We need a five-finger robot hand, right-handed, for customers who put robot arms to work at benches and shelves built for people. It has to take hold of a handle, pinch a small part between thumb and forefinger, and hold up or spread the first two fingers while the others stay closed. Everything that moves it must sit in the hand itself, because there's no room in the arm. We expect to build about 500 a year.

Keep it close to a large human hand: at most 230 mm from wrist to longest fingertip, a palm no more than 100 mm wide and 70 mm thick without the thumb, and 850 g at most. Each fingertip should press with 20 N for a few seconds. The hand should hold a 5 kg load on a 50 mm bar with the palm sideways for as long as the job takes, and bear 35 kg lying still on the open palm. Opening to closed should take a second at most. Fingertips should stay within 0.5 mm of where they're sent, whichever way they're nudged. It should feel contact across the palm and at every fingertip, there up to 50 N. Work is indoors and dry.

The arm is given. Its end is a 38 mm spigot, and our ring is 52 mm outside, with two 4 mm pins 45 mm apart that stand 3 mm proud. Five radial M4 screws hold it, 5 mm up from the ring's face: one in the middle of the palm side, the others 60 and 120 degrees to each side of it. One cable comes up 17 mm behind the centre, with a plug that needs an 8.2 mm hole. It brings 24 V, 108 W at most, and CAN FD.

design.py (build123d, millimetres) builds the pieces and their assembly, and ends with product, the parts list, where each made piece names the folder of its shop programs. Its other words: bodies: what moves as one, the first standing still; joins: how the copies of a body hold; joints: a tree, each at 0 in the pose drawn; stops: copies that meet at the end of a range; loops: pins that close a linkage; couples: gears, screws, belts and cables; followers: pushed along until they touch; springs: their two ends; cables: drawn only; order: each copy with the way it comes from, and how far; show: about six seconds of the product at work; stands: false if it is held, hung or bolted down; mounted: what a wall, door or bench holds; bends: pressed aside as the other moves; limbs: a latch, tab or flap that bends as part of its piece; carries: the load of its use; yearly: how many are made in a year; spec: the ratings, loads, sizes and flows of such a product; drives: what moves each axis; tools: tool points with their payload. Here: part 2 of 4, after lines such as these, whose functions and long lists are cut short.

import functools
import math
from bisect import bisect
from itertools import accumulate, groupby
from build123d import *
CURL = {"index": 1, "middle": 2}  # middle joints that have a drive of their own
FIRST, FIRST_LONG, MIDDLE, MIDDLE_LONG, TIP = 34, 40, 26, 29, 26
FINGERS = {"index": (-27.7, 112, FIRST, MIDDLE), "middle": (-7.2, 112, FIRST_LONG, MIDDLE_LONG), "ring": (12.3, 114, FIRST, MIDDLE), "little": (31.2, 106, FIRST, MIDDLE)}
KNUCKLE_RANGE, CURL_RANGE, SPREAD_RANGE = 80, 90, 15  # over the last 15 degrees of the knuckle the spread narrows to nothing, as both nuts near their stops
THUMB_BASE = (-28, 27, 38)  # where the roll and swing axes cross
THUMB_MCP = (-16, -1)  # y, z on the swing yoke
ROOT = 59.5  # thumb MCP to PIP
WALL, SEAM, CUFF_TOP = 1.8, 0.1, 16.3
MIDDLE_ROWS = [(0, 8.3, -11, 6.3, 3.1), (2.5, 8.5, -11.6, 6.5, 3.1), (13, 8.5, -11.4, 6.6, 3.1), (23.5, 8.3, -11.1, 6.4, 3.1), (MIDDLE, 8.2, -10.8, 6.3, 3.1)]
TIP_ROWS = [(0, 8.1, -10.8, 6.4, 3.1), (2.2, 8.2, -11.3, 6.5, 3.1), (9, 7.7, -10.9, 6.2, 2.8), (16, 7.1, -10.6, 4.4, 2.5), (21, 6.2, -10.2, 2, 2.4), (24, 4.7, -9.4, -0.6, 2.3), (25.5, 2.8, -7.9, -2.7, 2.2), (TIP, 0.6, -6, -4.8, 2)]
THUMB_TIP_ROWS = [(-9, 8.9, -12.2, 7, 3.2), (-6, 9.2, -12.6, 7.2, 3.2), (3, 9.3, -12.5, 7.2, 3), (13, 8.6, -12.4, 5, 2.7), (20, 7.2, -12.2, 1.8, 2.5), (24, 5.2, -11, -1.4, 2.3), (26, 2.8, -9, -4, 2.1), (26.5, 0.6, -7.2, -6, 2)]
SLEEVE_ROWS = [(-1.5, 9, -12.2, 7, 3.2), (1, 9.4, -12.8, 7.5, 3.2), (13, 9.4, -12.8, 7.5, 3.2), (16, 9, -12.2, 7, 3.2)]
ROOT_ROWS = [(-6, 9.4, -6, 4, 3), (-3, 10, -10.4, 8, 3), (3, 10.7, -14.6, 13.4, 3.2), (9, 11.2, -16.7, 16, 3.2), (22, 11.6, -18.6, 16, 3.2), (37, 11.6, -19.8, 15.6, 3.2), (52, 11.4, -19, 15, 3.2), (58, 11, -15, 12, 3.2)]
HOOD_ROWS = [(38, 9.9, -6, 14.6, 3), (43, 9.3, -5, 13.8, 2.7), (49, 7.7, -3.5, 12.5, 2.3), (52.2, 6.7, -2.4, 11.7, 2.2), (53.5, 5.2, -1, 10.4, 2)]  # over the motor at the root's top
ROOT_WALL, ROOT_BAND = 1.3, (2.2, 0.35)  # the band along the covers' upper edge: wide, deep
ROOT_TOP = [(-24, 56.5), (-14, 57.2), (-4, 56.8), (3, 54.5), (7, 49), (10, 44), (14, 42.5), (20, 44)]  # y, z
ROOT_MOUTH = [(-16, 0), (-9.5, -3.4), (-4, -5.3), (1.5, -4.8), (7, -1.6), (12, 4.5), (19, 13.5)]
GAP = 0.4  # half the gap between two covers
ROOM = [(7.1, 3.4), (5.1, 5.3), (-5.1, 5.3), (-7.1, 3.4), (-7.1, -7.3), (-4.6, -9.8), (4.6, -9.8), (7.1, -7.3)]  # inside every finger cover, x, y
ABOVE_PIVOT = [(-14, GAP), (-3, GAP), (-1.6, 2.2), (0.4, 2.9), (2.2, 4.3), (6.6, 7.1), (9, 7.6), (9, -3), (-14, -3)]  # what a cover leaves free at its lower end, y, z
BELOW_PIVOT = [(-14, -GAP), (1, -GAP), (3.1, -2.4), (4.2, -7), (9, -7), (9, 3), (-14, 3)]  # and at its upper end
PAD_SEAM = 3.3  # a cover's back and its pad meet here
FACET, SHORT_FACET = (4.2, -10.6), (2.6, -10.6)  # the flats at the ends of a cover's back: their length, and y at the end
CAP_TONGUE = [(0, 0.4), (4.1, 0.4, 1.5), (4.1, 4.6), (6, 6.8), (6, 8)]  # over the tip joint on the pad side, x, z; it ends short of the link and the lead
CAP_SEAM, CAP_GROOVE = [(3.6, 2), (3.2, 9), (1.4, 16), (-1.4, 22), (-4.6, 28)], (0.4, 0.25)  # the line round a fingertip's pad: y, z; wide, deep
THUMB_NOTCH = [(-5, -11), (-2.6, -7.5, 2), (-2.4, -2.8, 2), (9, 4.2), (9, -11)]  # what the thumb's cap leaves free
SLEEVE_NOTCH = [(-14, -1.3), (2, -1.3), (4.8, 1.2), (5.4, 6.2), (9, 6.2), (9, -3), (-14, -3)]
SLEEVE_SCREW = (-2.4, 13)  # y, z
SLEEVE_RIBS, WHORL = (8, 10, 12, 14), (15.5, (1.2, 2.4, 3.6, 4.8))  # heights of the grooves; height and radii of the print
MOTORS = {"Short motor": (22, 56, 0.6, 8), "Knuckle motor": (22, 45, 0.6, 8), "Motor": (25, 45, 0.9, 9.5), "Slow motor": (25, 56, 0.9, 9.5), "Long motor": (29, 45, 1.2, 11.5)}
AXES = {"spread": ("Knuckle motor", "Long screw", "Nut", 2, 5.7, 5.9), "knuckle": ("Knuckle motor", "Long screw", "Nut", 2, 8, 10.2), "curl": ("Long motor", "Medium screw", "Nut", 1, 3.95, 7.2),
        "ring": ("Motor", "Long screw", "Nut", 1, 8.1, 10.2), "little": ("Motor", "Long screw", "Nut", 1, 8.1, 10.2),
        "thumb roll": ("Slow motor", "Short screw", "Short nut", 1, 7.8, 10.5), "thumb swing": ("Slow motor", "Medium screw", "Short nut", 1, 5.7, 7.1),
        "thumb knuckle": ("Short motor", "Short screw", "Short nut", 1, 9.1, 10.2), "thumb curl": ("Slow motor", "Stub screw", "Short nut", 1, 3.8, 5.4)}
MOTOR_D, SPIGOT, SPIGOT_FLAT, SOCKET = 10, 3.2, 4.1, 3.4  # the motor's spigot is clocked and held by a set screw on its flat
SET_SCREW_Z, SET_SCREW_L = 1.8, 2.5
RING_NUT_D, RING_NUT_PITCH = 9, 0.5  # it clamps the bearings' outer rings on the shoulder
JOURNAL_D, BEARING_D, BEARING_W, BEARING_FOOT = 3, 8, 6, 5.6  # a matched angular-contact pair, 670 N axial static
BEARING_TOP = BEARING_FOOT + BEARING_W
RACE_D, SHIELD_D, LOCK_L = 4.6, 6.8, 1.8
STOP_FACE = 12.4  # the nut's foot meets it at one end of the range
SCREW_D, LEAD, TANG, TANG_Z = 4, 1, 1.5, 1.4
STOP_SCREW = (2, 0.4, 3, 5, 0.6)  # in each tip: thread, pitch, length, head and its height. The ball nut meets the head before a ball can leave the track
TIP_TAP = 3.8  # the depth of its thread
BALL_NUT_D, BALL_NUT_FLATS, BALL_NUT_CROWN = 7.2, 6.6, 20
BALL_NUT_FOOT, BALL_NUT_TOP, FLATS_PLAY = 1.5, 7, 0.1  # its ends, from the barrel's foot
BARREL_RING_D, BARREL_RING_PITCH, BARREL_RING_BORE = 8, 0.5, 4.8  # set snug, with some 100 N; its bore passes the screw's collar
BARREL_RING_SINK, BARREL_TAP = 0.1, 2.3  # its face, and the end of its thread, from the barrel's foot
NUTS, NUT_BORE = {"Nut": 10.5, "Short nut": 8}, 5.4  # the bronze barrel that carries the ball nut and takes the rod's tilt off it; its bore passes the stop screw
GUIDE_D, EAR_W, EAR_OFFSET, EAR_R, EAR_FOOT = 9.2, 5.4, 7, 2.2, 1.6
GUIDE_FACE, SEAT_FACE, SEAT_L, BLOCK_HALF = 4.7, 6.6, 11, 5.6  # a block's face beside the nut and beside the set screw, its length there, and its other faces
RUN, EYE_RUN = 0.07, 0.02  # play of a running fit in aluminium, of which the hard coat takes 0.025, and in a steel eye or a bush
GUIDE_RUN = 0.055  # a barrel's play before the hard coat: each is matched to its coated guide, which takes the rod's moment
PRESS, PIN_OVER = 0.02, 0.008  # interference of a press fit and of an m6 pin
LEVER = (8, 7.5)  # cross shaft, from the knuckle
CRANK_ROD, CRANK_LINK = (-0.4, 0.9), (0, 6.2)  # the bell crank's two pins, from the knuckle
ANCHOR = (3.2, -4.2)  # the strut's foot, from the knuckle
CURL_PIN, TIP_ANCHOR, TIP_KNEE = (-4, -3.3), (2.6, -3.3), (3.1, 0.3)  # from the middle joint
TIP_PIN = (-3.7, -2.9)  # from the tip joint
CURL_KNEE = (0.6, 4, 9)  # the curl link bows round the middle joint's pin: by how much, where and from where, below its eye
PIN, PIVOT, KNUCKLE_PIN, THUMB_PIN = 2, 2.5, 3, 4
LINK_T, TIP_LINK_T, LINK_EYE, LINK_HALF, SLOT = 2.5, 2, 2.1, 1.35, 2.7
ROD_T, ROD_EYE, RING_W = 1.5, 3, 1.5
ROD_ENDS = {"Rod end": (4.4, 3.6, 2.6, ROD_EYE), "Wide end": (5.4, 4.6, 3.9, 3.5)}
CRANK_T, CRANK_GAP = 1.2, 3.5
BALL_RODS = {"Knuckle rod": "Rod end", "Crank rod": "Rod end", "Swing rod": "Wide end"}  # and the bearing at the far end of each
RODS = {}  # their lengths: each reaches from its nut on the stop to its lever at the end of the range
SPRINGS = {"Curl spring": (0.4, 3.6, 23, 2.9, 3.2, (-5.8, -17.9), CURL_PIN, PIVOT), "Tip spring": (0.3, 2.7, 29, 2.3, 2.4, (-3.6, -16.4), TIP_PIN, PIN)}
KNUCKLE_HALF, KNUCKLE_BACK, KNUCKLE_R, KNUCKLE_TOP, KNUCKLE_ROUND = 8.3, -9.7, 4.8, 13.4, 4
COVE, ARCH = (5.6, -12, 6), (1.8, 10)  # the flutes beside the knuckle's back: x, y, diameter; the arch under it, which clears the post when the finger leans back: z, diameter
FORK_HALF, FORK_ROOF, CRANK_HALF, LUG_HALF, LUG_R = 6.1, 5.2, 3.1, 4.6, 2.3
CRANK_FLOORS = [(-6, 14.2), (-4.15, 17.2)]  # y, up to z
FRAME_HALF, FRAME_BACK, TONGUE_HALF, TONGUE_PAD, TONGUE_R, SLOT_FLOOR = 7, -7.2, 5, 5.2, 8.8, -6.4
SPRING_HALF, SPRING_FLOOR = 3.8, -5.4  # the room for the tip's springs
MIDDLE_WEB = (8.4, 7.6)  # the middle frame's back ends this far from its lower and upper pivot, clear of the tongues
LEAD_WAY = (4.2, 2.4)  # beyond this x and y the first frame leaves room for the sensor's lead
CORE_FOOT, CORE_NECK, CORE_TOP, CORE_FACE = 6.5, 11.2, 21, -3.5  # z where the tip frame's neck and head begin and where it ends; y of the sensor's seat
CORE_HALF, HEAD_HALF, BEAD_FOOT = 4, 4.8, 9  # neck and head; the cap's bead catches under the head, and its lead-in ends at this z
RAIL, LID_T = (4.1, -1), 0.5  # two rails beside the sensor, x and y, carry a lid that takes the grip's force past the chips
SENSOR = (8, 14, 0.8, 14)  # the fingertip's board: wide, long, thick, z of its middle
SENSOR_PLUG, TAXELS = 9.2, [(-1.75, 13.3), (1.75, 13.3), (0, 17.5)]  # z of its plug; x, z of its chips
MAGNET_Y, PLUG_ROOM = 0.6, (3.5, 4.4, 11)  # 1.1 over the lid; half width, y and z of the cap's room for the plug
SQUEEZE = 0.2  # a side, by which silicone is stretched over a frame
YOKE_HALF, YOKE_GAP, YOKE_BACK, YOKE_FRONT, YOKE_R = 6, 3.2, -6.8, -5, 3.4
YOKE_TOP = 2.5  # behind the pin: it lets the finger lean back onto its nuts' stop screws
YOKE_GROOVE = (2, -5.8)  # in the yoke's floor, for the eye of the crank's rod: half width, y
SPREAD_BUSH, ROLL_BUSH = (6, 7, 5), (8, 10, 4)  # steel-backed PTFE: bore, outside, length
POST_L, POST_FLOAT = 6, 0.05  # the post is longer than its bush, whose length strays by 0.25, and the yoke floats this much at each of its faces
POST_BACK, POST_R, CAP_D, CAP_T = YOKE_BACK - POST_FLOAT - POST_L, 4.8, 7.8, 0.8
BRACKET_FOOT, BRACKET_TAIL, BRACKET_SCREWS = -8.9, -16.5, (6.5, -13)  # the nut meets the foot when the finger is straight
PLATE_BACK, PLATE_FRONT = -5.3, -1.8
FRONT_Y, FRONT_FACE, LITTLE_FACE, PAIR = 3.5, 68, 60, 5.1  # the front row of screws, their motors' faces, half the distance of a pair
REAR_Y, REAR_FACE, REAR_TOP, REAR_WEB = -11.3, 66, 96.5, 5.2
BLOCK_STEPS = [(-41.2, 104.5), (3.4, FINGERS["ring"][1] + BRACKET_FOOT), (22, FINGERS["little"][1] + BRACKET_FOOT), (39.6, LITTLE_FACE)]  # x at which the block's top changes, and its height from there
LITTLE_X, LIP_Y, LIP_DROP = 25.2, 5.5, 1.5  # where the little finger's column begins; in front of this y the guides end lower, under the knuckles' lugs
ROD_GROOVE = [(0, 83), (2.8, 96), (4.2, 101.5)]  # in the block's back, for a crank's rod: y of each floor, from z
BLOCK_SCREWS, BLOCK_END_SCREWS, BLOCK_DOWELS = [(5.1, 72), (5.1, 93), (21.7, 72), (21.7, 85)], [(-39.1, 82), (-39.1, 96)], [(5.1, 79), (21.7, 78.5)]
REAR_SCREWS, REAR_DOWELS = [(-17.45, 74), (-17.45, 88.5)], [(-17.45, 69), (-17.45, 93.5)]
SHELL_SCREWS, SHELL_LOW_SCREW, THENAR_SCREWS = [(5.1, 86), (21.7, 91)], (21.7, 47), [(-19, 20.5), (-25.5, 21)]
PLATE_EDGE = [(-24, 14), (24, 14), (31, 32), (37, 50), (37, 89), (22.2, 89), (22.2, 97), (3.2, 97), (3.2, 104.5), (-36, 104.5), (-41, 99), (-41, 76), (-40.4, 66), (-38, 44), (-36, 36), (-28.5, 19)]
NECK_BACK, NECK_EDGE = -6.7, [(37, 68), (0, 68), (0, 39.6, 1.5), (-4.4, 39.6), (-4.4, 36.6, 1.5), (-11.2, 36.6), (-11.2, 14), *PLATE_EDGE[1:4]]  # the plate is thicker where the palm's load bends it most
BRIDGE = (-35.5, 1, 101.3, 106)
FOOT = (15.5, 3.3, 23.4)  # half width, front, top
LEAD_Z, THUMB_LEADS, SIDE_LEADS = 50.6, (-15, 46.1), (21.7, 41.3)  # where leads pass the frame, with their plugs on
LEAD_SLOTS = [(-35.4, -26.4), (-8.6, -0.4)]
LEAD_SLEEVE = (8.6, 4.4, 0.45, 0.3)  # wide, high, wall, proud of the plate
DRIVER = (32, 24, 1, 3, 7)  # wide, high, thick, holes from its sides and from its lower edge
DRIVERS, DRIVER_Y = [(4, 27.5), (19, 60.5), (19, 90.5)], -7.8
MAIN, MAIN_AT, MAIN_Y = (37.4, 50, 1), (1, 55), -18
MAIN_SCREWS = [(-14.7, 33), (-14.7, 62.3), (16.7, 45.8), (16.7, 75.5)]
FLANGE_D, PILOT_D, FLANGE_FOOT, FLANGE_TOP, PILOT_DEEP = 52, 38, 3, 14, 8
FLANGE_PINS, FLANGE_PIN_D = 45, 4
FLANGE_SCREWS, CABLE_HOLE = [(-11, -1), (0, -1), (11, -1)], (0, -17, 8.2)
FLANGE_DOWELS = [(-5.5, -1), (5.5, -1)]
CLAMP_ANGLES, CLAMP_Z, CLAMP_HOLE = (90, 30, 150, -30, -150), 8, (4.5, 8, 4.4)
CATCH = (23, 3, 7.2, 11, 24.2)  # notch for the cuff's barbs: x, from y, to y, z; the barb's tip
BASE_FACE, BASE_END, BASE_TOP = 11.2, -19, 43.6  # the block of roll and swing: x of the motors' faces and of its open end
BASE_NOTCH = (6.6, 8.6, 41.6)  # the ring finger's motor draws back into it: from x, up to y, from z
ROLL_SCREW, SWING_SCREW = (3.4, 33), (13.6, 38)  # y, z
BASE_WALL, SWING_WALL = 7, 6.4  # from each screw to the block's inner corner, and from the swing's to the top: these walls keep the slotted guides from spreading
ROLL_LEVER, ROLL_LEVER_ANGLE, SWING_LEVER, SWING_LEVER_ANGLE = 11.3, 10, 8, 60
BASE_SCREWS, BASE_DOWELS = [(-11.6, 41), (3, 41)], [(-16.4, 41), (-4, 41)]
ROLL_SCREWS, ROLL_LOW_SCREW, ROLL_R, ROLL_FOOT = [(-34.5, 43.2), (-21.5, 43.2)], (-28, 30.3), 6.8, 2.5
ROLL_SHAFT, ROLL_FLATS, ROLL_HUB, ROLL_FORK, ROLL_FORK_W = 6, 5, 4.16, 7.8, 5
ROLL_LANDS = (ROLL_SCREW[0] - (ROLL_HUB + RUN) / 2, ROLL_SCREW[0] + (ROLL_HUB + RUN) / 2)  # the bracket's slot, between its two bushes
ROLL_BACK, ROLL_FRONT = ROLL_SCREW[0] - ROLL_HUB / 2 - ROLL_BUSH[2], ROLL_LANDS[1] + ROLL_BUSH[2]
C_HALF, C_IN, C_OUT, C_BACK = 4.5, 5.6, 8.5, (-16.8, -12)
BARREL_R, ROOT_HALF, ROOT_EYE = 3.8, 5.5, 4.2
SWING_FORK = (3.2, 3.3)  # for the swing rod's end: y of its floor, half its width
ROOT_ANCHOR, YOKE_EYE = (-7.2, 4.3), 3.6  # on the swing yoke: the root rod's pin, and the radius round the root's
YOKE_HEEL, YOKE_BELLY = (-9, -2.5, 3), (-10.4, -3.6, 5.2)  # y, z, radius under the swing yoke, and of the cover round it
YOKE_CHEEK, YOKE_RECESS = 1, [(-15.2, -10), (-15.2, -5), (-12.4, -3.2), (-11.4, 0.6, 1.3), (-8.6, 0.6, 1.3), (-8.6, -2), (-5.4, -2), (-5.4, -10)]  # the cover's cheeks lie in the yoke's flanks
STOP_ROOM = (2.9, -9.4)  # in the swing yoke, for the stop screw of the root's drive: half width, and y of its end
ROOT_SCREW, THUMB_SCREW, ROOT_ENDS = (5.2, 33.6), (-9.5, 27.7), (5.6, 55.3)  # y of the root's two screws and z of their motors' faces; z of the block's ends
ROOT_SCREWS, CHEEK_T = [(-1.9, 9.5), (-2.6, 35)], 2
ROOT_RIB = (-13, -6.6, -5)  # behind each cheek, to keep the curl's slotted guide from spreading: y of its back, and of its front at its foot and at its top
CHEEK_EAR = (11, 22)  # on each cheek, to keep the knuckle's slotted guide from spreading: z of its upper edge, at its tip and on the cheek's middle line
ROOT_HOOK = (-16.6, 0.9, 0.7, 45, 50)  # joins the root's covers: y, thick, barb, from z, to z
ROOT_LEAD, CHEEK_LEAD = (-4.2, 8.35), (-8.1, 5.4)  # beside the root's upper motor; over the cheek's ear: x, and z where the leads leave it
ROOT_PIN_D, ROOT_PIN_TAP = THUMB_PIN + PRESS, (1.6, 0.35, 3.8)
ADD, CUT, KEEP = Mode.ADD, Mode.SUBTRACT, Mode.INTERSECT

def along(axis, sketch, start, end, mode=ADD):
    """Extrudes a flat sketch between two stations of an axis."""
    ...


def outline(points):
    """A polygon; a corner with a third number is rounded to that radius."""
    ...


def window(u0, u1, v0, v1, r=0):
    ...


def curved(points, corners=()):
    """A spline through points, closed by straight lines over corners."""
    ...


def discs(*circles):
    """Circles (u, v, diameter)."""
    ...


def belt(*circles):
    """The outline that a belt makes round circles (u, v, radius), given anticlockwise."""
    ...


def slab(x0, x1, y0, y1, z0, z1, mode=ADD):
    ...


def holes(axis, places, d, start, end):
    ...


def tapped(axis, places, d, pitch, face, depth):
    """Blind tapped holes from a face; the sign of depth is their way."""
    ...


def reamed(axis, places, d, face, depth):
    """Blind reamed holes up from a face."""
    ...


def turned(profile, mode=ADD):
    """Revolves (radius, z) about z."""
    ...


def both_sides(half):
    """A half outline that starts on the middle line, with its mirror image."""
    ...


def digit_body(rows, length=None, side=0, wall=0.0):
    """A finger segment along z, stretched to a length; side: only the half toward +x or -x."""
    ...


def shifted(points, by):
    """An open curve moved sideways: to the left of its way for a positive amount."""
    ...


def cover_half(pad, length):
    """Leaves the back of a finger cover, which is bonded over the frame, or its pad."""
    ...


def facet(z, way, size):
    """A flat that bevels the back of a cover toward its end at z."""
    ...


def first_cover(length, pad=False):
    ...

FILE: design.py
def middle_cover(length, pad=False):
    with BuildPart() as part:
        add(digit_body(MIDDLE_ROWS, length))
        along("x", outline(ABOVE_PIVOT), -10, 10, CUT)
        along("x", Pos(0, length) * outline(BELOW_PIVOT), -10, 10, CUT)
        holes("x", [(0, length)], 5.2, -10, 10)
        facet(GAP, 1, FACET)
        facet(length - GAP, -1, SHORT_FACET)
        slab(-TONGUE_HALF + 0.5, TONGUE_HALF - 0.5, 0, 9, 0, TONGUE_R + 0.3, CUT)
        cover_half(pad, length)
    return part.part


def make_first_cover():
    return first_cover(FIRST)


def make_long_first_cover():
    return first_cover(FIRST_LONG)


def make_first_pad():
    return first_cover(FIRST, pad=True)


def make_long_first_pad():
    return first_cover(FIRST_LONG, pad=True)


def make_middle_cover():
    return middle_cover(MIDDLE)


def make_long_middle_cover():
    return middle_cover(MIDDLE_LONG)


def make_middle_pad():
    return middle_cover(MIDDLE, pad=True)


def make_long_middle_pad():
    return middle_cover(MIDDLE_LONG, pad=True)


def cap_room():
    """The inside of a fingertip. Its bead snaps under the tip frame's head, and silicone adhesive bonds it on the sensor's lid and fills the magnets' pockets"""
    (half, y, z), lid, neck, head = PLUG_ROOM, RAIL[1] + LID_T, CORE_HALF - SQUEEZE, HEAD_HALF - SQUEEZE
    with BuildPart() as room:
        along("z", outline(ROOM), -12, PAD_SEAM + 0.3)
        slab(-TONGUE_HALF, TONGUE_HALF, FRAME_BACK, TONGUE_PAD, 0, CORE_FOOT)
        along("y", outline(both_sides([(0, CORE_TOP), (head, CORE_TOP), (head, CORE_NECK), (neck, CORE_NECK), (neck, BEAD_FOOT), (TONGUE_HALF, CORE_FOOT)])), FRAME_BACK, lid)
        slab(-half, half, lid, y, 0, z)
        along("y", discs(*[(x, z, 2 - SQUEEZE) for x, z in TAXELS]), lid, MAGNET_Y + 1)
    return room.part


def cap_seam():
    wide, _ = CAP_GROOVE
    with BuildSketch(mode=Mode.PRIVATE) as line:
        with BuildLine():
            Polyline(*[(y + wide / 2, z) for y, z in CAP_SEAM], *[(y - wide / 2, z) for y, z in CAP_SEAM[::-1]], close=True)
        make_face()
    return line.sketch


def tip_cap_body():
    with BuildPart() as groove:
        along("x", cap_seam() & window(-9, 9, 0, TIP - 2), -10, 10)
        add(digit_body(TIP_ROWS, wall=CAP_GROOVE[1]), mode=CUT)
    with BuildPart() as part:
        add(digit_body(TIP_ROWS))
        add(groove.part, mode=CUT)
        facet(GAP, 1, (FACET[0], -10.3))
    return part.part


def cap_mouth():
    """What a finger's cap leaves free round its joint."""
    with BuildPart() as mouth:
        along("x", outline(ABOVE_PIVOT), -40, 40)
        add(cap_room())
        along("y", outline(both_sides(CAP_TONGUE)), TONGUE_PAD, 9, CUT)
    return mouth.part


def make_tip_cap():
    with BuildPart() as part:
        add(tip_cap_body())
        add(cap_mouth(), mode=CUT)
    return part.part


def thumb_cap_body():
    with BuildSketch() as rings:
        for r in WHORL[1][::-1]:
            Ellipse(r + 0.2, 1.4 * r + 0.2)
            Ellipse(r - 0.2, 1.4 * r - 0.2, mode=CUT)
    with BuildPart() as grooves:
        along("y", Pos(0, WHORL[0]) * rings.sketch, 0, 10)
        along("x", Pos(-0.8, 0) * cap_seam() & window(-9, 9, 0, TIP - 2), -11, 11)
        add(digit_body(THUMB_TIP_ROWS, wall=CAP_GROOVE[1]), mode=CUT)
    with BuildPart() as part:
        add(digit_body(THUMB_TIP_ROWS))
        add(grooves.part, mode=CUT)
    return part.part


def make_thumb_cap():
    with BuildPart() as part:
        add(thumb_cap_body())
        along("x", outline(THUMB_NOTCH), -11, 11, CUT)
        add(cap_room(), mode=CUT)
    return part.part


def sleeve_body():
    with BuildPart() as part:
        add(digit_body(SLEEVE_ROWS))
        holes("x", [(SLEEVE_ROWS[1][3] + 0.1, z) for z in SLEEVE_RIBS], 1.1, -10, 10)
    return part.part


def sleeve_room():
    cheeks = ROOT_HALF + CHEEK_T + 0.1
    with BuildPart() as room:
        along("z", outline([(math.copysign(min(abs(x), FRAME_HALF - SQUEEZE), x), y) for x, y in ROOM]), -5, SLEEVE_ROWS[-1][0] + 1)
        along("z", outline([(cheeks, 5.3), (-cheeks, 5.3), (-cheeks, -7.3), (-5.2, -9.8), (5.2, -9.8), (cheeks, -7.3)]), -5, 6.6)
    return room.part


def make_thumb_sleeve():
    with BuildPart() as part:
        add(sleeve_body())
        along("x", outline(SLEEVE_NOTCH), -11, 11, CUT)
        add(sleeve_room(), mode=CUT)
        holes("x", [SLEEVE_SCREW], 3.8, -11, 0)
    return part.part


def root_half(side):
    cheek, motor_end = ROOT_HALF + CHEEK_T, ROOT_SCREW[1] + can_length("thumb knuckle")
    with BuildPart() as room:
        add(digit_body(ROOT_ROWS, side=side, wall=ROOT_WALL))
        along("x", discs((0, 0, 7), (*ROOT_SCREWS[1], 6.4)), side * cheek, side * 14, CUT)  # bosses on the pivot and on a screw's head
        slab(-14, 14, 5.8, 20, 40.9, 60, CUT)
    with BuildPart() as band:
        along("x", curved(shifted(ROOT_TOP, -ROOT_BAND[0]), [(20, 65), (-25, 65)]), -14, 14)
        add(digit_body(ROOT_ROWS, side=side, wall=ROOT_BAND[1]), mode=CUT)
    with BuildPart() as hood:
        add(digit_body(HOOD_ROWS, side=side))
        slab(-14, 14, 5.8, 20, 41, 60, KEEP)
    with BuildPart() as part:
        add(digit_body(ROOT_ROWS, side=side))
        add(band.part, mode=CUT)
        add(room.part, mode=CUT)
        slab(-9.7, 9.7, 5, 13.4, 42.2, 60, CUT)
        along("x", curved(ROOT_TOP, [(20, 65), (-24, 65)]), -14, 14, CUT)
        along("x", curved(ROOT_MOUTH, [(19, -9), (-16, -9)]), -14, 14, CUT)
        slab(-ROOT_HALF, ROOT_HALF, -14, 0, -9, -2.6, CUT)
        add(hood.part)
        holes("z", [(0, ROOT_SCREW[0])], MOTOR_D + 0.6, 38, motor_end + 0.3)
        holes("z", [ROOT_LEAD], 1.6, 38, motor_end - 0.5)
        holes("x", [ROOT_SCREWS[1]], 4, side * (cheek - 1), side * (cheek + 2.2))
        holes("x", [(0, 0)], 1.8, -14, 14)
        holes("x", [(0, 0)], 3.4, side * (cheek + 1), side * 14)
        slab(0, side * SEAM, -30, 30, -10, 70, CUT)
        y, thick, barb, z0, z1 = ROOT_HOOK  # a probe through the open top lifts the hook
        if side > 0:
            along("z", outline([(7.8, y), (7.8, y + thick), (-3.6, y + thick), (-3.6, y + 0.1), (-2.3, y - barb), (-2, y - barb), (-2, y)]), z0, z1)
        else:
            slab(-1.85, -SEAM, y - 2.1, y - 0.1, z0 - 0.5, z1 + 0.5)
    return part.part


def make_outer_root_cover():
    return root_half(1)


def make_inner_root_cover():
    return root_half(-1)


# ---- The drive that all twelve axes share
def can_length(kind):
    """How far the motor of an axis stands out of its block."""
    return MOTORS[AXES[kind][0]][0] - SPIGOT


def drive_seat(place, end, clock=0):
    """Cuts a drive's bore into a block: the motor's socket with its set screw, the ring nut's thread, the bearings' seat, and the slotted guide of the nut."""
    guide, core, thread = GUIDE_D / 2, (RING_NUT_D - RING_NUT_PITCH) / 2, BEARING_FOOT + 0.1
    run_out, half = thread + 1.5 * RING_NUT_PITCH, EAR_W / 2 + 0.05
    with BuildPart(mode=Mode.PRIVATE) as bore:
        turned([(0, 0), (guide, 0), (guide, SOCKET), (RING_NUT_D / 2, SOCKET), (RING_NUT_D / 2, thread), (core, thread), (core, run_out), (BEARING_D / 2, run_out), (BEARING_D / 2, BEARING_TOP),
                (SHIELD_D / 2, BEARING_TOP), (SHIELD_D / 2, STOP_FACE), (guide, STOP_FACE), (guide, end), (0, end)])
        along("y", outline([(-half, end), (-half, STOP_FACE + 0.1, 1.5), (half, STOP_FACE + 0.1, 1.5), (half, end)]), 0, 9)
        with Locations(Rot(0, 0, clock) * Pos(0, 6, SET_SCREW_Z) * Rot(90, 0, 0)):
            Cylinder(1, 6)
    add(place * bore.part, mode=CUT)


def ball_screw(tip):
    with BuildPart() as part:
        turned([(0, TANG_Z), (JOURNAL_D / 2, TANG_Z), (JOURNAL_D / 2, BEARING_TOP), (RACE_D / 2, BEARING_TOP), (RACE_D / 2, STOP_FACE - 0.1), (SCREW_D / 2, STOP_FACE - 0.1), (SCREW_D / 2, tip - 0.1), (SCREW_D / 2 - 0.1, tip), (0, tip)])
        tapped("z", [(0, 0)], *STOP_SCREW[:2], tip, -TIP_TAP)
        for side in (-1, 1):
            slab(side * TANG / 2, side * 3, -3, 3, TANG_Z, SOCKET, CUT)  # the tang takes the motor's torque and no thrust
    return part.part


def bush(bore, d, length):
    with BuildPart() as part:
        turned([(bore / 2, 0), (d / 2 - 0.2, 0), (d / 2, 0.3), (d / 2, length - 0.3), (d / 2 - 0.2, length), (bore / 2, length)])
    return part.part


def pressed_bush(bore, d, length):
    return bush(bore, d + PRESS, length)


def make_ball_nut():
    """The origin is its barrel's foot."""
    with BuildPart() as part:
        add(Pos(0, 0, BALL_NUT_FOOT) * bush(SCREW_D + 0.1, BALL_NUT_D, BALL_NUT_TOP - BALL_NUT_FOOT))
        for centre in (BALL_NUT_FOOT + BALL_NUT_CROWN, BALL_NUT_TOP - BALL_NUT_CROWN):
            along("x", discs((0, centre, 2 * BALL_NUT_CROWN)), -BALL_NUT_FLATS / 2, BALL_NUT_FLATS / 2, KEEP)
    return part.part


def make_barrel_ring():
    with BuildPart() as part:
        along("z", discs((0, 0, BARREL_RING_D)) - discs((0, 0, BARREL_RING_BORE)), BARREL_RING_SINK, BALL_NUT_FOOT)
        slab(-0.5, 0.5, -5, 5, BARREL_RING_SINK, BARREL_RING_SINK + 0.5, CUT)
    return part.part


def nut(length):
    """The origin is the rod's pin."""
    flat = (BALL_NUT_FLATS + FLATS_PLAY) / 2
    with BuildPart() as part:
        along("z", discs((0, -EAR_OFFSET, GUIDE_D - GUIDE_RUN)), -length, 0)
        slab(-EAR_W / 2, EAR_W / 2, -EAR_OFFSET, EAR_R, EAR_FOOT - length, 0)
        along("x", discs((0, 0, 2 * EAR_R)), -EAR_W / 2, EAR_W / 2)
        along("z", outline([(-SLOT / 2, 3), (-SLOT / 2, -3.6, 1.3), (SLOT / 2, -3.6, 1.3), (SLOT / 2, 3)]), -ROD_EYE - 0.3, 3, CUT)
        tapped("z", [(0, -EAR_OFFSET)], BARREL_RING_D, BARREL_RING_PITCH, -length, BARREL_TAP)
        along("z", discs((0, -EAR_OFFSET, BARREL_RING_D - BARREL_RING_PITCH)) & window(-flat, flat, -12, 0), -length, BALL_NUT_TOP - length, CUT)
        holes("z", [(0, -EAR_OFFSET)], NUT_BORE, -length, 1)
        holes("x", [(0, 0)], PIN, -4, 4)
    return part.part


def make_nut():
    return nut(NUTS["Nut"])


def make_short_nut():
    return nut(NUTS["Short nut"])


def motor(length):
    r, spigot, tail = MOTOR_D / 2, (GUIDE_D - EYE_RUN) / 2, SPIGOT - length
    with BuildPart() as part:
        turned([(0, tail), (r, tail), (r, -6.3), (r - 0.2, -6.3), (r - 0.2, -6), (r, -6), (r, 0), (spigot, 0), (spigot, SPIGOT - 0.3), (spigot - 0.3, SPIGOT), (2.27, SPIGOT), (2.27, -2), (0, -2)])
        slab(-r, r, SPIGOT_FLAT, r, 0.4, SPIGOT, CUT)
    return part.part


def make_motor_shaft():
    with BuildPart() as part:
        along("z", discs((0, 0, 4.5)), -1.9, SPIGOT)
        slab(-TANG / 2 - 0.01, TANG / 2 + 0.01, -3, 3, TANG_Z - 0.2, SPIGOT, CUT)
    return part.part


def make_inner_ring():
    with BuildPart() as part:
        along("z", discs((0, 0, RACE_D)) - discs((0, 0, JOURNAL_D)), 0, BEARING_W)
    return part.part


def make_outer_ring():
    race, shield, top = RACE_D / 2 + 0.03, SHIELD_D / 2, BEARING_W
    with BuildPart() as part:
        turned([(race, 0.15), (shield, 0.15), (shield, 0), (BEARING_D / 2, 0), (BEARING_D / 2, top), (shield, top), (shield, top - 0.15), (race, top - 0.15)])
    return part.part


def make_lock_nut():
    with BuildPart() as part:
        with BuildSketch():
            RegularPolygon(5.5 / 2, 6, major_radius=False)
            Circle(JOURNAL_D / 2, mode=CUT)
        extrude(amount=LOCK_L)
    return part.part


def make_ring_nut():
    with BuildPart() as part:
        along("z", discs((0, 0, RING_NUT_D)) - discs((0, 0, SHIELD_D)), SOCKET, BEARING_FOOT)
        slab(-5, 5, -0.5, 0.5, SOCKET, SOCKET + 0.7, CUT)
    return part.part


def spring_length(piece):
    """Inside the hooks, with the joint straight."""
    *_, anchor, eye, eye_d = SPRINGS[piece]
    return round(math.dist(anchor, eye) + (PIN + eye_d) / 2, 1)


def free_length(piece):
    """The close-wound body and both hooks."""
    wire, _, coils, hook = SPRINGS[piece][:4]
    return round((coils + 1) * wire + 2 * hook, 1)


def spring(piece):
    wire, d = SPRINGS[piece][:2]
    with BuildPart() as part:
        along("z", discs((0, 0, d)) - discs((0, 0, d - 2 * wire)), 0, spring_length(piece))
    return part.part


def make_curl_spring():
    return spring("Curl spring")


def make_tip_spring():
    return spring("Tip spring")


# ---- Rods and links, cut flat: they lie in x and y, with the first eye at the origin
def flat_link(shape, eyes, thick):
    with BuildPart() as part:
        along("z", shape, -thick / 2, thick / 2)
        along("z", discs(*eyes), -thick, thick, CUT)
    return part.part


def rod_outline(length, eye, far_eye):
    return discs((0, 0, 2 * eye), (0, length, 2 * far_eye)) + window(-LINK_HALF, LINK_HALF, 0, length)


def ball_rod(piece):
    length, (ring, *_, eye), (far_ring, *_, far_eye) = RODS[piece], ROD_ENDS["Rod end"], ROD_ENDS[BALL_RODS[piece]]
    return flat_link(rod_outline(length, eye, far_eye), [(0, 0, ring - PRESS / 2), (0, length, far_ring - PRESS / 2)], ROD_T)


def plain_rod(length, far_pin=PIN):
    return flat_link(rod_outline(length, LINK_EYE, LINK_EYE), [(0, 0, PIN + EYE_RUN), (0, length, far_pin + EYE_RUN)], LINK_T)


def span(start, end, length):
    """From a point at one pivot to a point at the next, with the digit straight."""
    return math.dist(start, (end[0], end[1] + length))

LINKS = {"Curl link": span(CRANK_LINK, CURL_PIN, FIRST), "Long curl link": span(CRANK_LINK, CURL_PIN, FIRST_LONG), "Strut": span(ANCHOR, CURL_PIN, FIRST)}


def make_knuckle_rod():
    return ball_rod("Knuckle rod")


def make_crank_rod():
    return ball_rod("Crank rod")


def make_swing_rod():
    return ball_rod("Swing rod")


def make_outer_rod():
    return plain_rod(RODS["Outer rod"])


def make_roll_rod():
    return plain_rod(RODS["Roll rod"])


def make_root_rod():
    return plain_rod(RODS["Root rod"])


def make_thumb_rod():
    return plain_rod(RODS["Thumb rod"])


def curl_link(length):
    bow, knee, start = CURL_KNEE
    spine = [(0, 0), (0, length - start), (-bow, length - knee), (0, length)]
    shape = discs((0, 0, 2 * LINK_EYE), (0, length, 2 * LINK_EYE)) + [belt((*a, LINK_HALF), (*b, LINK_HALF)) for a, b in zip(spine, spine[1:])]
    return flat_link(shape, [(0, 0, PIN + EYE_RUN), (0, length, PIVOT + EYE_RUN)], LINK_T)


def make_curl_link():
    return curl_link(LINKS["Curl link"])


def make_long_curl_link():
    return curl_link(LINKS["Long curl link"])


def make_strut():
    return plain_rod(LINKS["Strut"], PIVOT)


def tip_link(length):
    """Cranked, to pass the middle joint's pin."""
    knee, end = [(p[0] - TIP_ANCHOR[0], p[1] + z - TIP_ANCHOR[1]) for p, z in ((TIP_KNEE, 0), (TIP_PIN, length))]
    shape = discs((0, 0, 2 * LINK_EYE), (*end, 2 * LINK_EYE)) + belt((0, 0, LINK_HALF), (*knee, LINK_HALF)) + belt((*knee, LINK_HALF), (*end, LINK_HALF))
    return flat_link(shape, [(0, 0, PIN + EYE_RUN), (*end, PIN + EYE_RUN)], TIP_LINK_T)


def make_tip_link():
    return tip_link(MIDDLE)


def make_long_tip_link():
    return tip_link(MIDDLE_LONG)


def make_crank_plate():
    return flat_link(belt((*LEVER, LINK_EYE), (*CRANK_LINK, LINK_EYE), (*CRANK_ROD, LINK_EYE)), [(*LEVER, PIN + EYE_RUN), (*CRANK_LINK, PIN), (*CRANK_ROD, PIN)], CRANK_T)


def make_root_cheek():
    foot, front = ROOT_ENDS[0], ROOT_SCREW[0] + GUIDE_FACE
    ear = outline([(0, 0), (ROOT_EYE, 0), (ROOT_EYE, foot, 2), (front, foot, 1), (front, CHEEK_EAR[0], 3), (0, CHEEK_EAR[1])])
    shape = belt((0, 0, ROOT_EYE), (TIP_ANCHOR[0], ROOT + TIP_ANCHOR[1], 2.4), (0, ROOT, 4.2), (*ROOT_SCREWS[1], 4)) + ear
    eyes = [(0, 0, THUMB_PIN), (0, ROOT, PIVOT), (TIP_ANCHOR[0], ROOT + TIP_ANCHOR[1], PIN), *[(y, z, 2.1) for y, z in ROOT_SCREWS]]
    return flat_link(shape, eyes, CHEEK_T)


def make_roll_lever():
    """Its hub is clamped on the roll yoke's shaft and runs between the bracket's lands; the flats stand upright when the arm leans."""
    arm = belt((0, 0, 4.6), (0, -ROLL_LEVER, EAR_R))
    with BuildPart() as part:
        along("z", arm, -ROLL_HUB / 2, ROLL_HUB / 2)
        along("z", arm & window(-9, 9, -20, -ROLL_FORK), -ROLL_FORK_W / 2, ROLL_FORK_W / 2)
        along("x", window(-20, LINK_EYE + 0.3 - ROLL_LEVER, -SLOT / 2, SLOT / 2), -9, 9, CUT)
        along("z", Rot(0, 0, -ROLL_LEVER_ANGLE) * (discs((0, 0, ROLL_SHAFT + EYE_RUN)) & window(-(ROLL_FLATS + EYE_RUN) / 2, (ROLL_FLATS + EYE_RUN) / 2, -4, 4)), -3, 3, CUT)
        holes("z", [(0, -ROLL_LEVER)], PIN, -3, 3)
    return part.part


def end_ring(kind):
    d, ball = ROD_ENDS[kind][:2]
    with BuildPart() as part:
        Cylinder(d / 2, RING_W)
        Sphere(ball / 2 + 0.003, mode=CUT)
    return part.part


def end_ball(kind):
    d, wide = ROD_ENDS[kind][1:3]
    with BuildPart() as part:
        Sphere(d / 2)
        Box(d, d, wide, mode=KEEP)
        Cylinder(PIN / 2, d, mode=CUT)
    return part.part


# ---- Frames of the fingers
def rotated(point, angle):
    """A point (y, z) of a segment that bends by an angle."""
    c, s = math.cos(math.radians(angle)), math.sin(math.radians(angle))
    return point[0] * c + point[1] * s, point[1] * c - point[0] * s


def spring_anchor(piece, length):
    y, z = SPRINGS[piece][5]
    return y, length + z


def first_frame(length):
    """The knuckle's pins go in from outside, and their ends lie flush in the cheeks"""
    hook, anchor = SPRINGS["Curl spring"][1] / 2 + 0.05, spring_anchor("Curl spring", length)
    way = [(y, length + z) for y, z in (rotated(CURL_PIN, CURL_RANGE * k / 2) for k in range(3))]
    with BuildSketch() as spring_room:  # the curl pin runs in it, with its springs
        SlotArc(Edge.make_three_point_arc(*way), 2 * hook + 0.2)
        add(belt((*anchor, hook + 0.25), (*way[2], hook), (*way[1], hook)))
        add(belt((*anchor, hook), (*way[0], hook)))
    rib_top, (lead_x, lead_y) = anchor[1] + 2.3, LEAD_WAY
    with BuildPart() as part:
        along("z", outline([(KNUCKLE_HALF, KNUCKLE_R), (-KNUCKLE_HALF, KNUCKLE_R), (-KNUCKLE_HALF, KNUCKLE_BACK, KNUCKLE_ROUND), (KNUCKLE_HALF, KNUCKLE_BACK, KNUCKLE_ROUND)]), 2.5, KNUCKLE_TOP)
        holes("z", [(side * COVE[0], COVE[1]) for side in (-1, 1)], COVE[2], 0, KNUCKLE_TOP)
        along("x", discs((0, 0, 2 * KNUCKLE_R)) + window(-KNUCKLE_R, KNUCKLE_R, 0, 3), -KNUCKLE_HALF, KNUCKLE_HALF)
        along("x", belt((*LEVER, LUG_R), (2, 9, 3.8)), -LUG_HALF, LUG_HALF)
        slab(-FRAME_HALF, FRAME_HALF, FRAME_BACK, lead_y, KNUCKLE_TOP, length - 6.3)
        tongue = discs((0, length, 2 * TONGUE_R)) + window(-TONGUE_R, TONGUE_R, KNUCKLE_TOP, length)
        along("x", tongue & window(-9, lead_y, 0, 60), -TONGUE_HALF, TONGUE_HALF)
        along("x", tongue & window(lead_y, TONGUE_PAD, 0, 60), -lead_x, lead_x)
        along("y", window(-FORK_HALF, FORK_HALF, -9, FORK_ROOF, 2), -12, 12, CUT)
        holes("y", [(0, ARCH[0])], ARCH[1], -12, CRANK_FLOORS[0][0])
        for floor, top in CRANK_FLOORS:
            along("y", window(-CRANK_HALF, CRANK_HALF, 0, top, 1.5), floor, 12, CUT)
        slab(-SLOT / 2, SLOT / 2, CRANK_FLOORS[1][0], 9, KNUCKLE_TOP, length + 9, CUT)
        along("y", window(-SLOT / 2, SLOT / 2, rib_top, length + 11, 1.3), SLOT_FLOOR, 0, CUT)
        along("y", window(-SLOT / 2, SLOT / 2, length - 6, length + 11, 1.3), -9, 0, CUT)
        for side in (-1, 1):
            along("x", spring_room.sketch, *sorted((side * SLOT / 2, side * 8)), CUT)
            along("y", window(side * LUG_HALF, side * (LUG_HALF + 2.2), 3, KNUCKLE_TOP + 2, 1.05), lead_y, 9, CUT)  # the sensor's lead
        along("x", discs((0, 0, KNUCKLE_PIN), (*LEVER, PIN), (*anchor, PIN), (0, length, PIVOT + RUN), (TIP_ANCHOR[0], length + TIP_ANCHOR[1], PIN)), -9, 9, CUT)
    return part.part


def make_first_frame():
    return first_frame(FIRST)


def make_long_first_frame():
    return first_frame(FIRST_LONG)


def middle_frame(length):
    back = FRAME_BACK + 2.2
    with BuildPart() as part:
        along("x", belt((0, 0, PAD_SEAM), (0, length, PAD_SEAM), (back, length - 1.5, 2.2), (back, 1.5, 2.2), (*CURL_PIN, LINK_EYE)), -FRAME_HALF, FRAME_HALF)
        slab(-TONGUE_HALF - 0.1, TONGUE_HALF + 0.1, SPRING_FLOOR, 9, -9, length + 9, CUT)
        for z0, z1 in ((-11, MIDDLE_WEB[0]), (length - MIDDLE_WEB[1], length + 11)):
            along("y", window(-TONGUE_HALF - 0.1, TONGUE_HALF + 0.1, z0, z1, 1.5), -9, 0, CUT)
        along("x", discs((0, 0, PIVOT), (0, length, PIVOT), (*CURL_PIN, PIVOT), (*spring_anchor("Tip spring", length), PIN)), -8, 8, CUT)
    return part.part


def make_middle_frame():
    return middle_frame(MIDDLE)


def make_long_middle_frame():
    return middle_frame(MIDDLE_LONG)


def make_tip_frame():
    with BuildPart() as part:
        tongue = (discs((0, 0, -2 * FRAME_BACK)) + window(FRAME_BACK, 8, 0, 9)) & window(-9, TONGUE_PAD, -9, CORE_FOOT)
        along("x", tongue, -TONGUE_HALF, TONGUE_HALF)
        slab(-CORE_HALF, CORE_HALF, FRAME_BACK, CORE_FACE, CORE_FOOT, CORE_NECK)
        slab(-HEAD_HALF, HEAD_HALF, FRAME_BACK, RAIL[1], CORE_NECK, CORE_TOP)
        slab(-RAIL[0], RAIL[0], CORE_FACE, RAIL[1], CORE_NECK, CORE_TOP, CUT)
        along("y", window(-SPRING_HALF, SPRING_HALF, -11, 3, 1.5), -9, 9, CUT)
        slab(-SPRING_HALF, SPRING_HALF, CORE_FACE, 9, 0, CORE_FOOT, CUT)
        along("x", discs((0, 0, PIVOT + RUN), (*TIP_PIN, PIN)), -8, 8, CUT)
    return part.part


def make_sensor_lid():
    """Its steel is not magnetic, so the chips read the magnets through it"""
    with BuildPart() as part:
        along("z", window(-HEAD_HALF, HEAD_HALF, 0, CORE_TOP - CORE_NECK, 0.5), -LID_T / 2, LID_T / 2)
    return part.part


def make_knuckle_yoke():
    with BuildPart() as part:
        along("x", discs((0, 0, 2 * YOKE_R)) + window(YOKE_BACK, 0, -YOKE_R, YOKE_TOP), -YOKE_HALF, YOKE_HALF)
        along("y", discs((0, 0, 9)), YOKE_BACK, YOKE_FRONT)
        slab(-YOKE_GAP, YOKE_GAP, YOKE_FRONT, 5, -5, 5, CUT)
        slab(-YOKE_GROOVE[0], YOKE_GROOVE[0], YOKE_GROOVE[1], 0, -5, 5, CUT)
        along("y", discs((0, 0, SPREAD_BUSH[0] - EYE_RUN)), POST_BACK - POST_FLOAT, YOKE_BACK)
        holes("y", [(0, 0)], 3, POST_BACK - 1, 0)
        holes("x", [(0, 0)], KNUCKLE_PIN + EYE_RUN, -7, 7)
    return part.part


def make_knuckle_bracket():
    x, z = BRACKET_SCREWS
    with BuildPart() as part:
        along("x", belt((0, 0, YOKE_R), (PLATE_BACK + 2, -4, 2), (*ANCHOR, 2)) + window(PLATE_BACK, 4.5, BRACKET_FOOT, -4), -TONGUE_HALF, TONGUE_HALF)
        along("x", discs((0, 0, 2 * YOKE_R - 0.6)), -YOKE_HALF, YOKE_HALF)
        along("y", window(-x - 2.3, x + 2.3, BRACKET_TAIL, BRACKET_FOOT), PLATE_BACK, PLATE_FRONT)
        along("y", window(-SLOT / 2, SLOT / 2, ANCHOR[1] - 3.3, 6, 1.3), -9, 9, CUT)
        along("x", discs((0, 0, KNUCKLE_PIN + RUN), (*ANCHOR, PIN)), -7, 7, CUT)
        holes("y", [(-x, z), (x, z)], 2.1, -9, 0)
    return part.part


# ---- Palm
PAIRS = [(name, FINGERS[name][0] + side * PAIR, side) for name in CURL for side in (-1, 1)]
POSTS = [FINGERS[name][:2] for name in CURL]
SINGLES = [name for name in FINGERS if name not in CURL]
FACES = {name: LITTLE_FACE if x > LITTLE_X else FRONT_FACE for name, (x, *_) in FINGERS.items()}
FRONT_DRIVES = [Pos(x, FRONT_Y, FRONT_FACE) for _, x, _ in PAIRS] + [Pos(FINGERS[name][0], FRONT_Y, FACES[name]) for name in SINGLES]
BRACKET_HOLES = [(FINGERS[name][0] + side * BRACKET_SCREWS[0], FINGERS[name][1] + BRACKET_SCREWS[1]) for name in SINGLES for side in (-1, 1)]
DRIVER_HOLES = [(side * (DRIVER[0] / 2 - DRIVER[3]), DRIVER[4] - DRIVER[1] / 2) for side in (-1, 1)]
DRIVER_SCREWS = [(x + u, z + v) for x, z in DRIVERS for u, v in DRIVER_HOLES]
ROLL_DRIVE = Pos(BASE_FACE, *ROLL_SCREW) * Rot(-90, 0, 0) * Rot(0, -90, 0)
SWING_DRIVE = Pos(BASE_FACE, *SWING_SCREW) * Rot(0, -90, 0)
CLOCKS = {"index curl": 90, "middle curl": -90, "thumb roll": 180, "thumb curl": 180}  # the set screws that don't lie on the side of the nut's ear
SLEEVED_SLOTS = [THUMB_LEADS, SIDE_LEADS]


def make_flange():
    x, near, far, z, _ = CATCH
    with BuildPart() as part:
        turned([(0, FLANGE_FOOT + PILOT_DEEP), (PILOT_D / 2, FLANGE_FOOT + PILOT_DEEP), (PILOT_D / 2, FLANGE_FOOT), (FLANGE_D / 2, FLANGE_FOOT), (FLANGE_D / 2, FLANGE_TOP), (0, FLANGE_TOP)])
        holes("z", [(-FLANGE_PINS / 2, 0), (FLANGE_PINS / 2, 0)], FLANGE_PIN_D, 0, FLANGE_TOP)
        holes("z", FLANGE_SCREWS, 4.2, 0, FLANGE_TOP)
        holes("z", FLANGE_DOWELS, 2, 0, FLANGE_TOP)
        holes("z", [CABLE_HOLE[:2]], CABLE_HOLE[2], 0, FLANGE_TOP)
        for angle in CLAMP_ANGLES:
            with Locations(Pos(0, 0, CLAMP_Z) * Rot(0, 0, angle) * Pos(FLANGE_D / 2, 0, 0) * Rot(0, 90, 0)):
                CounterBoreHole(CLAMP_HOLE[0] / 2, CLAMP_HOLE[1] / 2, CLAMP_HOLE[2], 10.1)
        for sx in (-1, 1):
            for sy in (-1, 1):
                along("z", window(sx * x, sx * 30, sy * near, sy * far, 1), z, FLANGE_TOP, CUT)
    return part.part


def sleeve_outline(wall=0.0):
    x, z = LEAD_SLEEVE[0] / 2 - wall, LEAD_SLEEVE[1] / 2 - wall
    return window(-x, x, -z, z, 1.5 - wall)


def make_lead_sleeve():
    _, _, wall, proud = LEAD_SLEEVE
    with BuildPart() as part:
        along("y", sleeve_outline(-0.05) - sleeve_outline(wall), NECK_BACK - proud, PLATE_FRONT + proud)
    return part.part


def make_palm_frame():
    with BuildPart() as part:
        along("y", outline(PLATE_EDGE), PLATE_BACK, PLATE_FRONT)
        along("y", outline(NECK_EDGE) - discs(*[(x, z, 5.4) for x, z in BASE_SCREWS + MAIN_SCREWS]), NECK_BACK, PLATE_BACK)
        slab(-FOOT[0], FOOT[0], PLATE_FRONT, FOOT[1], FLANGE_TOP, FOOT[2])
        along("y", window(*BRIDGE), POST_BACK, PLATE_BACK)
        along("y", discs(*[(x, z, 4.6) for x, z in DRIVER_SCREWS]), DRIVER_Y, PLATE_BACK)
        for x, z in POSTS:
            along("y", discs((x, z, 2 * POST_R)) + window(x - POST_R, x + POST_R, BRIDGE[3], z), POST_BACK, POST_BACK + POST_L)
            along("y", window(x - 4.9, x + 4.9, REAR_FACE + SEAT_L, 91, 1.5), PLATE_BACK, 0, CUT)  # the third nut goes through
            along("y", window(x - 2.9, x + 2.9, REAR_FACE + 0.6, BRIDGE[3] + 2, 1.5), -7.5, 0, CUT)
        holes("y", POSTS, SPREAD_BUSH[1], POST_BACK, 0)
        holes("y", [THUMB_BASE[::2]], ROLL_BUSH[1], PLATE_BACK, 0)
        for x0, x1 in LEAD_SLOTS:
            along("y", window(x0, x1, LEAD_Z - 1.6, LEAD_Z + 1.6, 1.5), NECK_BACK, 0, CUT)
        for at in SLEEVED_SLOTS:
            along("y", Pos(at) * sleeve_outline(), NECK_BACK, 0, CUT)
        holes("y", BLOCK_SCREWS + BASE_SCREWS, 2.7, PLATE_BACK, 0)
        holes("y", BLOCK_END_SCREWS + ROLL_SCREWS + [ROLL_LOW_SCREW], 2.2, PLATE_BACK, 0)
        holes("y", THENAR_SCREWS, 2.4, PLATE_BACK, 0)
        holes("y", REAR_SCREWS, 2.5, PLATE_BACK, 0)
        holes("y", BLOCK_DOWELS + REAR_DOWELS + BASE_DOWELS + MAIN_SCREWS + [SHELL_LOW_SCREW], 2, NECK_BACK, 0)
        tapped("y", DRIVER_SCREWS, 2, 0.4, DRIVER_Y, 4.7)
        tapped("z", FLANGE_SCREWS, 4, 0.7, FLANGE_TOP, 6.2)
        reamed("z", FLANGE_DOWELS, 2, FLANGE_TOP, 4)
    return part.part


def make_finger_block():
    left, right = BLOCK_STEPS[0][0], BLOCK_STEPS[-1][0]

    def edge(drop):
        points = [(LITTLE_X, LITTLE_FACE), (LITTLE_X, FRONT_FACE), (left, FRONT_FACE)]
        for (x0, z), (x1, _) in zip(BLOCK_STEPS, BLOCK_STEPS[1:]):
            points += [(x0, z - drop), (x1, z - drop)]
        return outline(points + [BLOCK_STEPS[-1]])

    with BuildPart() as part:
        along("y", edge(0), PLATE_FRONT, LIP_Y)
        along("y", edge(LIP_DROP), LIP_Y, FRONT_Y + GUIDE_FACE)
        for x0, x1, face in ((left, LITTLE_X + 2, FRONT_FACE), (LITTLE_X, right, LITTLE_FACE)):
            slab(x0, x1, FRONT_Y, FRONT_Y + SEAT_FACE, face, face + SEAT_L)
        for place in FRONT_DRIVES:
            drive_seat(place, 42)
        for x, _ in POSTS:
            for y, z in ROD_GROOVE:
                along("y", window(x - 1.5, x + 1.5, z, 110, 1.45), PLATE_FRONT, y, CUT)  # the crank's rod
        holes("y", BLOCK_SCREWS, 2.5, -3, 11)
        holes("y", BLOCK_END_SCREWS + BLOCK_DOWELS + BRACKET_HOLES + SHELL_SCREWS, 2, -3, 11)
    return part.part


def make_rear_block():
    (x0, _), (x1, _) = POSTS
    with BuildPart() as part:
        for x, side in ((x0, -1), (x1, 1)):
            barrel = belt((x, REAR_Y, BLOCK_HALF), (x + side * (SEAT_FACE - 3), REAR_Y, 3))
            along("z", barrel + window(x - side * BLOCK_HALF, x + side * SEAT_FACE, REAR_Y, PLATE_BACK), REAR_FACE, REAR_TOP)
        slab(x0, x1, PLATE_BACK - REAR_WEB, PLATE_BACK, REAR_FACE, REAR_TOP)
        for name in CURL:
            drive_seat(Pos(FINGERS[name][0], REAR_Y, REAR_FACE), 40, CLOCKS[f"{name} curl"])
        holes("y", REAR_SCREWS, 2.6, -12, 0)
        holes("y", REAR_DOWELS, 2, -12, 0)
    return part.part


def board(size, screws):
    with BuildPart() as part:
        along("z", window(-size[0] / 2, size[0] / 2, -size[1] / 2, size[1] / 2, 1), 0, size[2])
        if screws:
            holes("z", screws, 2.2, 0, size[2])
    return part.part


MAIN_HOLES = [(x - MAIN_AT[0], z - MAIN_AT[1]) for x, z in MAIN_SCREWS]


def make_main_board():
    return board(MAIN, MAIN_HOLES)


def make_driver_board():
    return board(DRIVER, DRIVER_HOLES)


def make_sensor_board():
    return board(SENSOR, [])


# ---- Thumb
def make_thumb_block():
    (ry, rz), (sy, sz) = ROLL_SCREW, SWING_SCREW
    section = lambda under, front: outline([(PLATE_FRONT, rz - under), (ry + BASE_WALL, rz - under), (ry + BASE_WALL, sz - BASE_WALL), (sy + front, sz - BASE_WALL), (sy + front, sz + SWING_WALL), (PLATE_FRONT, sz + SWING_WALL)])
    with BuildPart() as part:
        along("x", section(GUIDE_FACE, GUIDE_FACE), BASE_END, BASE_FACE)
        along("x", section(BLOCK_HALF, SEAT_FACE), BASE_FACE - SEAT_L, BASE_FACE)
        slab(BASE_END, BASE_FACE, PLATE_FRONT, BASE_NOTCH[1], BASE_TOP, sz + SWING_WALL, CUT)
        slab(BASE_NOTCH[0], BASE_FACE, PLATE_FRONT, BASE_NOTCH[1], BASE_NOTCH[2], BASE_TOP, CUT)
        drive_seat(ROLL_DRIVE, 32, CLOCKS["thumb roll"])
        drive_seat(SWING_DRIVE, 32)
        tapped("y", BASE_SCREWS, 2.5, 0.45, PLATE_FRONT, 5.4)
        reamed("y", BASE_DOWELS, 2, PLATE_FRONT, 4)
    return part.part


def make_roll_bracket():
    x, _, z = THUMB_BASE
    (x0, top), (x1, _) = ROLL_SCREWS
    with BuildPart() as part:
        along("y", discs((x, z, 2 * ROLL_R)) + window(x0 - 2.2, x1 + 2.2, z + 2, top + 2.4) + window(x0 - 2.2, x, z - 2, top), PLATE_FRONT, ROLL_FRONT)
        along("y", belt((x, z, 4), (*ROLL_LOW_SCREW, 2.2)), PLATE_FRONT, PLATE_FRONT + ROLL_FOOT)
        along("z", window(x - 6.2, x + 14, *ROLL_LANDS, 1.5), z - 9, z + 4.9, CUT)
        holes("y", [(x, z)], ROLL_BUSH[1], -3, 10)
        holes("y", ROLL_SCREWS + [ROLL_LOW_SCREW], 2, -3, 10)
    return part.part


def make_roll_yoke():
    """The origin is where the roll and swing axes cross."""
    rear, shoulder = ROLL_BACK + 0.2 - THUMB_BASE[1], ROLL_SCREW[0] + ROLL_HUB / 2 - THUMB_BASE[1]
    with BuildPart() as part:
        along("z", discs((0, 0, 2 * C_HALF)) + window(-C_HALF, C_HALF, C_BACK[0], 0), -C_OUT, C_OUT)
        along("x", window(C_BACK[1], 9, -C_IN, C_IN, 2), -5, 5, CUT)
        along("y", discs((0, 0, ROLL_BUSH[0] - EYE_RUN)), shoulder, C_BACK[0])
        along("y", discs((0, 0, ROLL_SHAFT)) & window(-ROLL_FLATS / 2, ROLL_FLATS / 2, -4, 4), rear, shoulder)
        holes("z", [(0, 0)], THUMB_PIN, -9, 9)
        tapped("y", [(0, 0)], 3, 0.5, rear, 5)
    return part.part


SWING_BALL = (SWING_LEVER * math.cos(math.radians(SWING_LEVER_ANGLE)), SWING_LEVER * math.sin(math.radians(SWING_LEVER_ANGLE)))


def make_swing_yoke():
    high, half = C_IN - 0.1, ROOT_HALF - 0.1
    with BuildPart() as part:
        along("z", belt((0, 0, BARREL_R), (*SWING_BALL, LUG_R)), -high, high)
        slab(-9, 9, SWING_FORK[0], 12, -SWING_FORK[1], SWING_FORK[1], CUT)
        slab(-BARREL_R, BARREL_R, -7, 0, -high, high)
        slab(-BARREL_R, BARREL_R, YOKE_HEEL[0], 0, -high, 0)
        along("x", belt((*THUMB_MCP, YOKE_EYE), YOKE_HEEL, (*ROOT_ANCHOR, LUG_R)), -half, half)
        for side in (-1, 1):
            along("x", offset(outline(YOKE_RECESS), 0.1), side * (half - YOKE_CHEEK - 0.05), side * 9, CUT)
        along("z", window(-SLOT / 2, SLOT / 2, -13, -4.2, 1.3), 1.8, 9, CUT)
        along("z", window(-STOP_ROOM[0], STOP_ROOM[0], -24, STOP_ROOM[1], 2.8), THUMB_MCP[1] + YOKE_EYE - 0.1, 9, CUT)
        holes("z", [(0, 0)], THUMB_PIN + RUN, -9, 9)
        holes("z", [SWING_BALL], PIN, -9, 9)
        along("x", discs((*THUMB_MCP, ROOT_PIN_D + RUN), (*ROOT_ANCHOR, PIN)), -9, 9, CUT)
    return part.part


def make_yoke_cover():
    half, eye, lug = ROOT_HALF - 0.1, (*THUMB_MCP, YOKE_EYE), (*ROOT_ANCHOR, LUG_R)
    with BuildPart() as part:
        along("x", belt(eye, YOKE_BELLY, lug), -half, half)
        fillet(part.edges().filter_by(Plane.YZ), 0.9)
        along("x", outline(YOKE_RECESS), -9, 9, KEEP)
        along("x", offset(belt(eye, YOKE_HEEL, lug), 0.05) + window(YOKE_HEEL[0], 0, -C_IN, 0), YOKE_CHEEK - half, half - YOKE_CHEEK, CUT)
    return part.part


ROOT_DRIVE = Pos(0, *ROOT_SCREW) * Rot(0, 180, 0)
THUMB_DRIVE = Pos(0, *THUMB_SCREW)


def make_root_block():
    (a, a_face), (b, b_face), (foot, top), (back, low, high) = ROOT_SCREW, THUMB_SCREW, ROOT_ENDS, ROOT_RIB
    edge = [(b + BLOCK_HALF, foot), (a + GUIDE_FACE, foot), (a + GUIDE_FACE, a_face - SEAT_L), (a + SEAT_FACE, a_face - SEAT_L), (a + SEAT_FACE, a_face), (a - BLOCK_HALF, a_face), (a - BLOCK_HALF, b_face + SEAT_L),
            (b + GUIDE_FACE, b_face + SEAT_L), (b + GUIDE_FACE, top), (b - BLOCK_HALF, top), (b - BLOCK_HALF, b_face + SEAT_L), (b - SEAT_FACE, b_face + SEAT_L), (b - SEAT_FACE, b_face), (b + BLOCK_HALF, b_face)]
    with BuildPart() as part:
        along("x", outline(edge), -ROOT_HALF, ROOT_HALF)
        along("x", outline([(back, b_face + SEAT_L), (low, b_face + SEAT_L), (high, top), (back, top)]), -ROOT_HALF - CHEEK_T, ROOT_HALF + CHEEK_T)
        drive_seat(ROOT_DRIVE, 30)
        drive_seat(THUMB_DRIVE, 30, CLOCKS["thumb curl"])
        holes("x", ROOT_SCREWS, 2, -6, 6)
    return part.part


def make_root_pin():
    r, end = ROOT_PIN_D / 2, ROOT_HALF + CHEEK_T
    with BuildPart() as part:
        turned([(0, -end), (r - 0.2, -end), (r, -end + 0.3), (r, end - 0.3), (r - 0.2, end), (0, end)])
        for side in (-1, 1):
            tapped("z", [(0, 0)], *ROOT_PIN_TAP[:2], side * end, -side * ROOT_PIN_TAP[2])
    return part.part
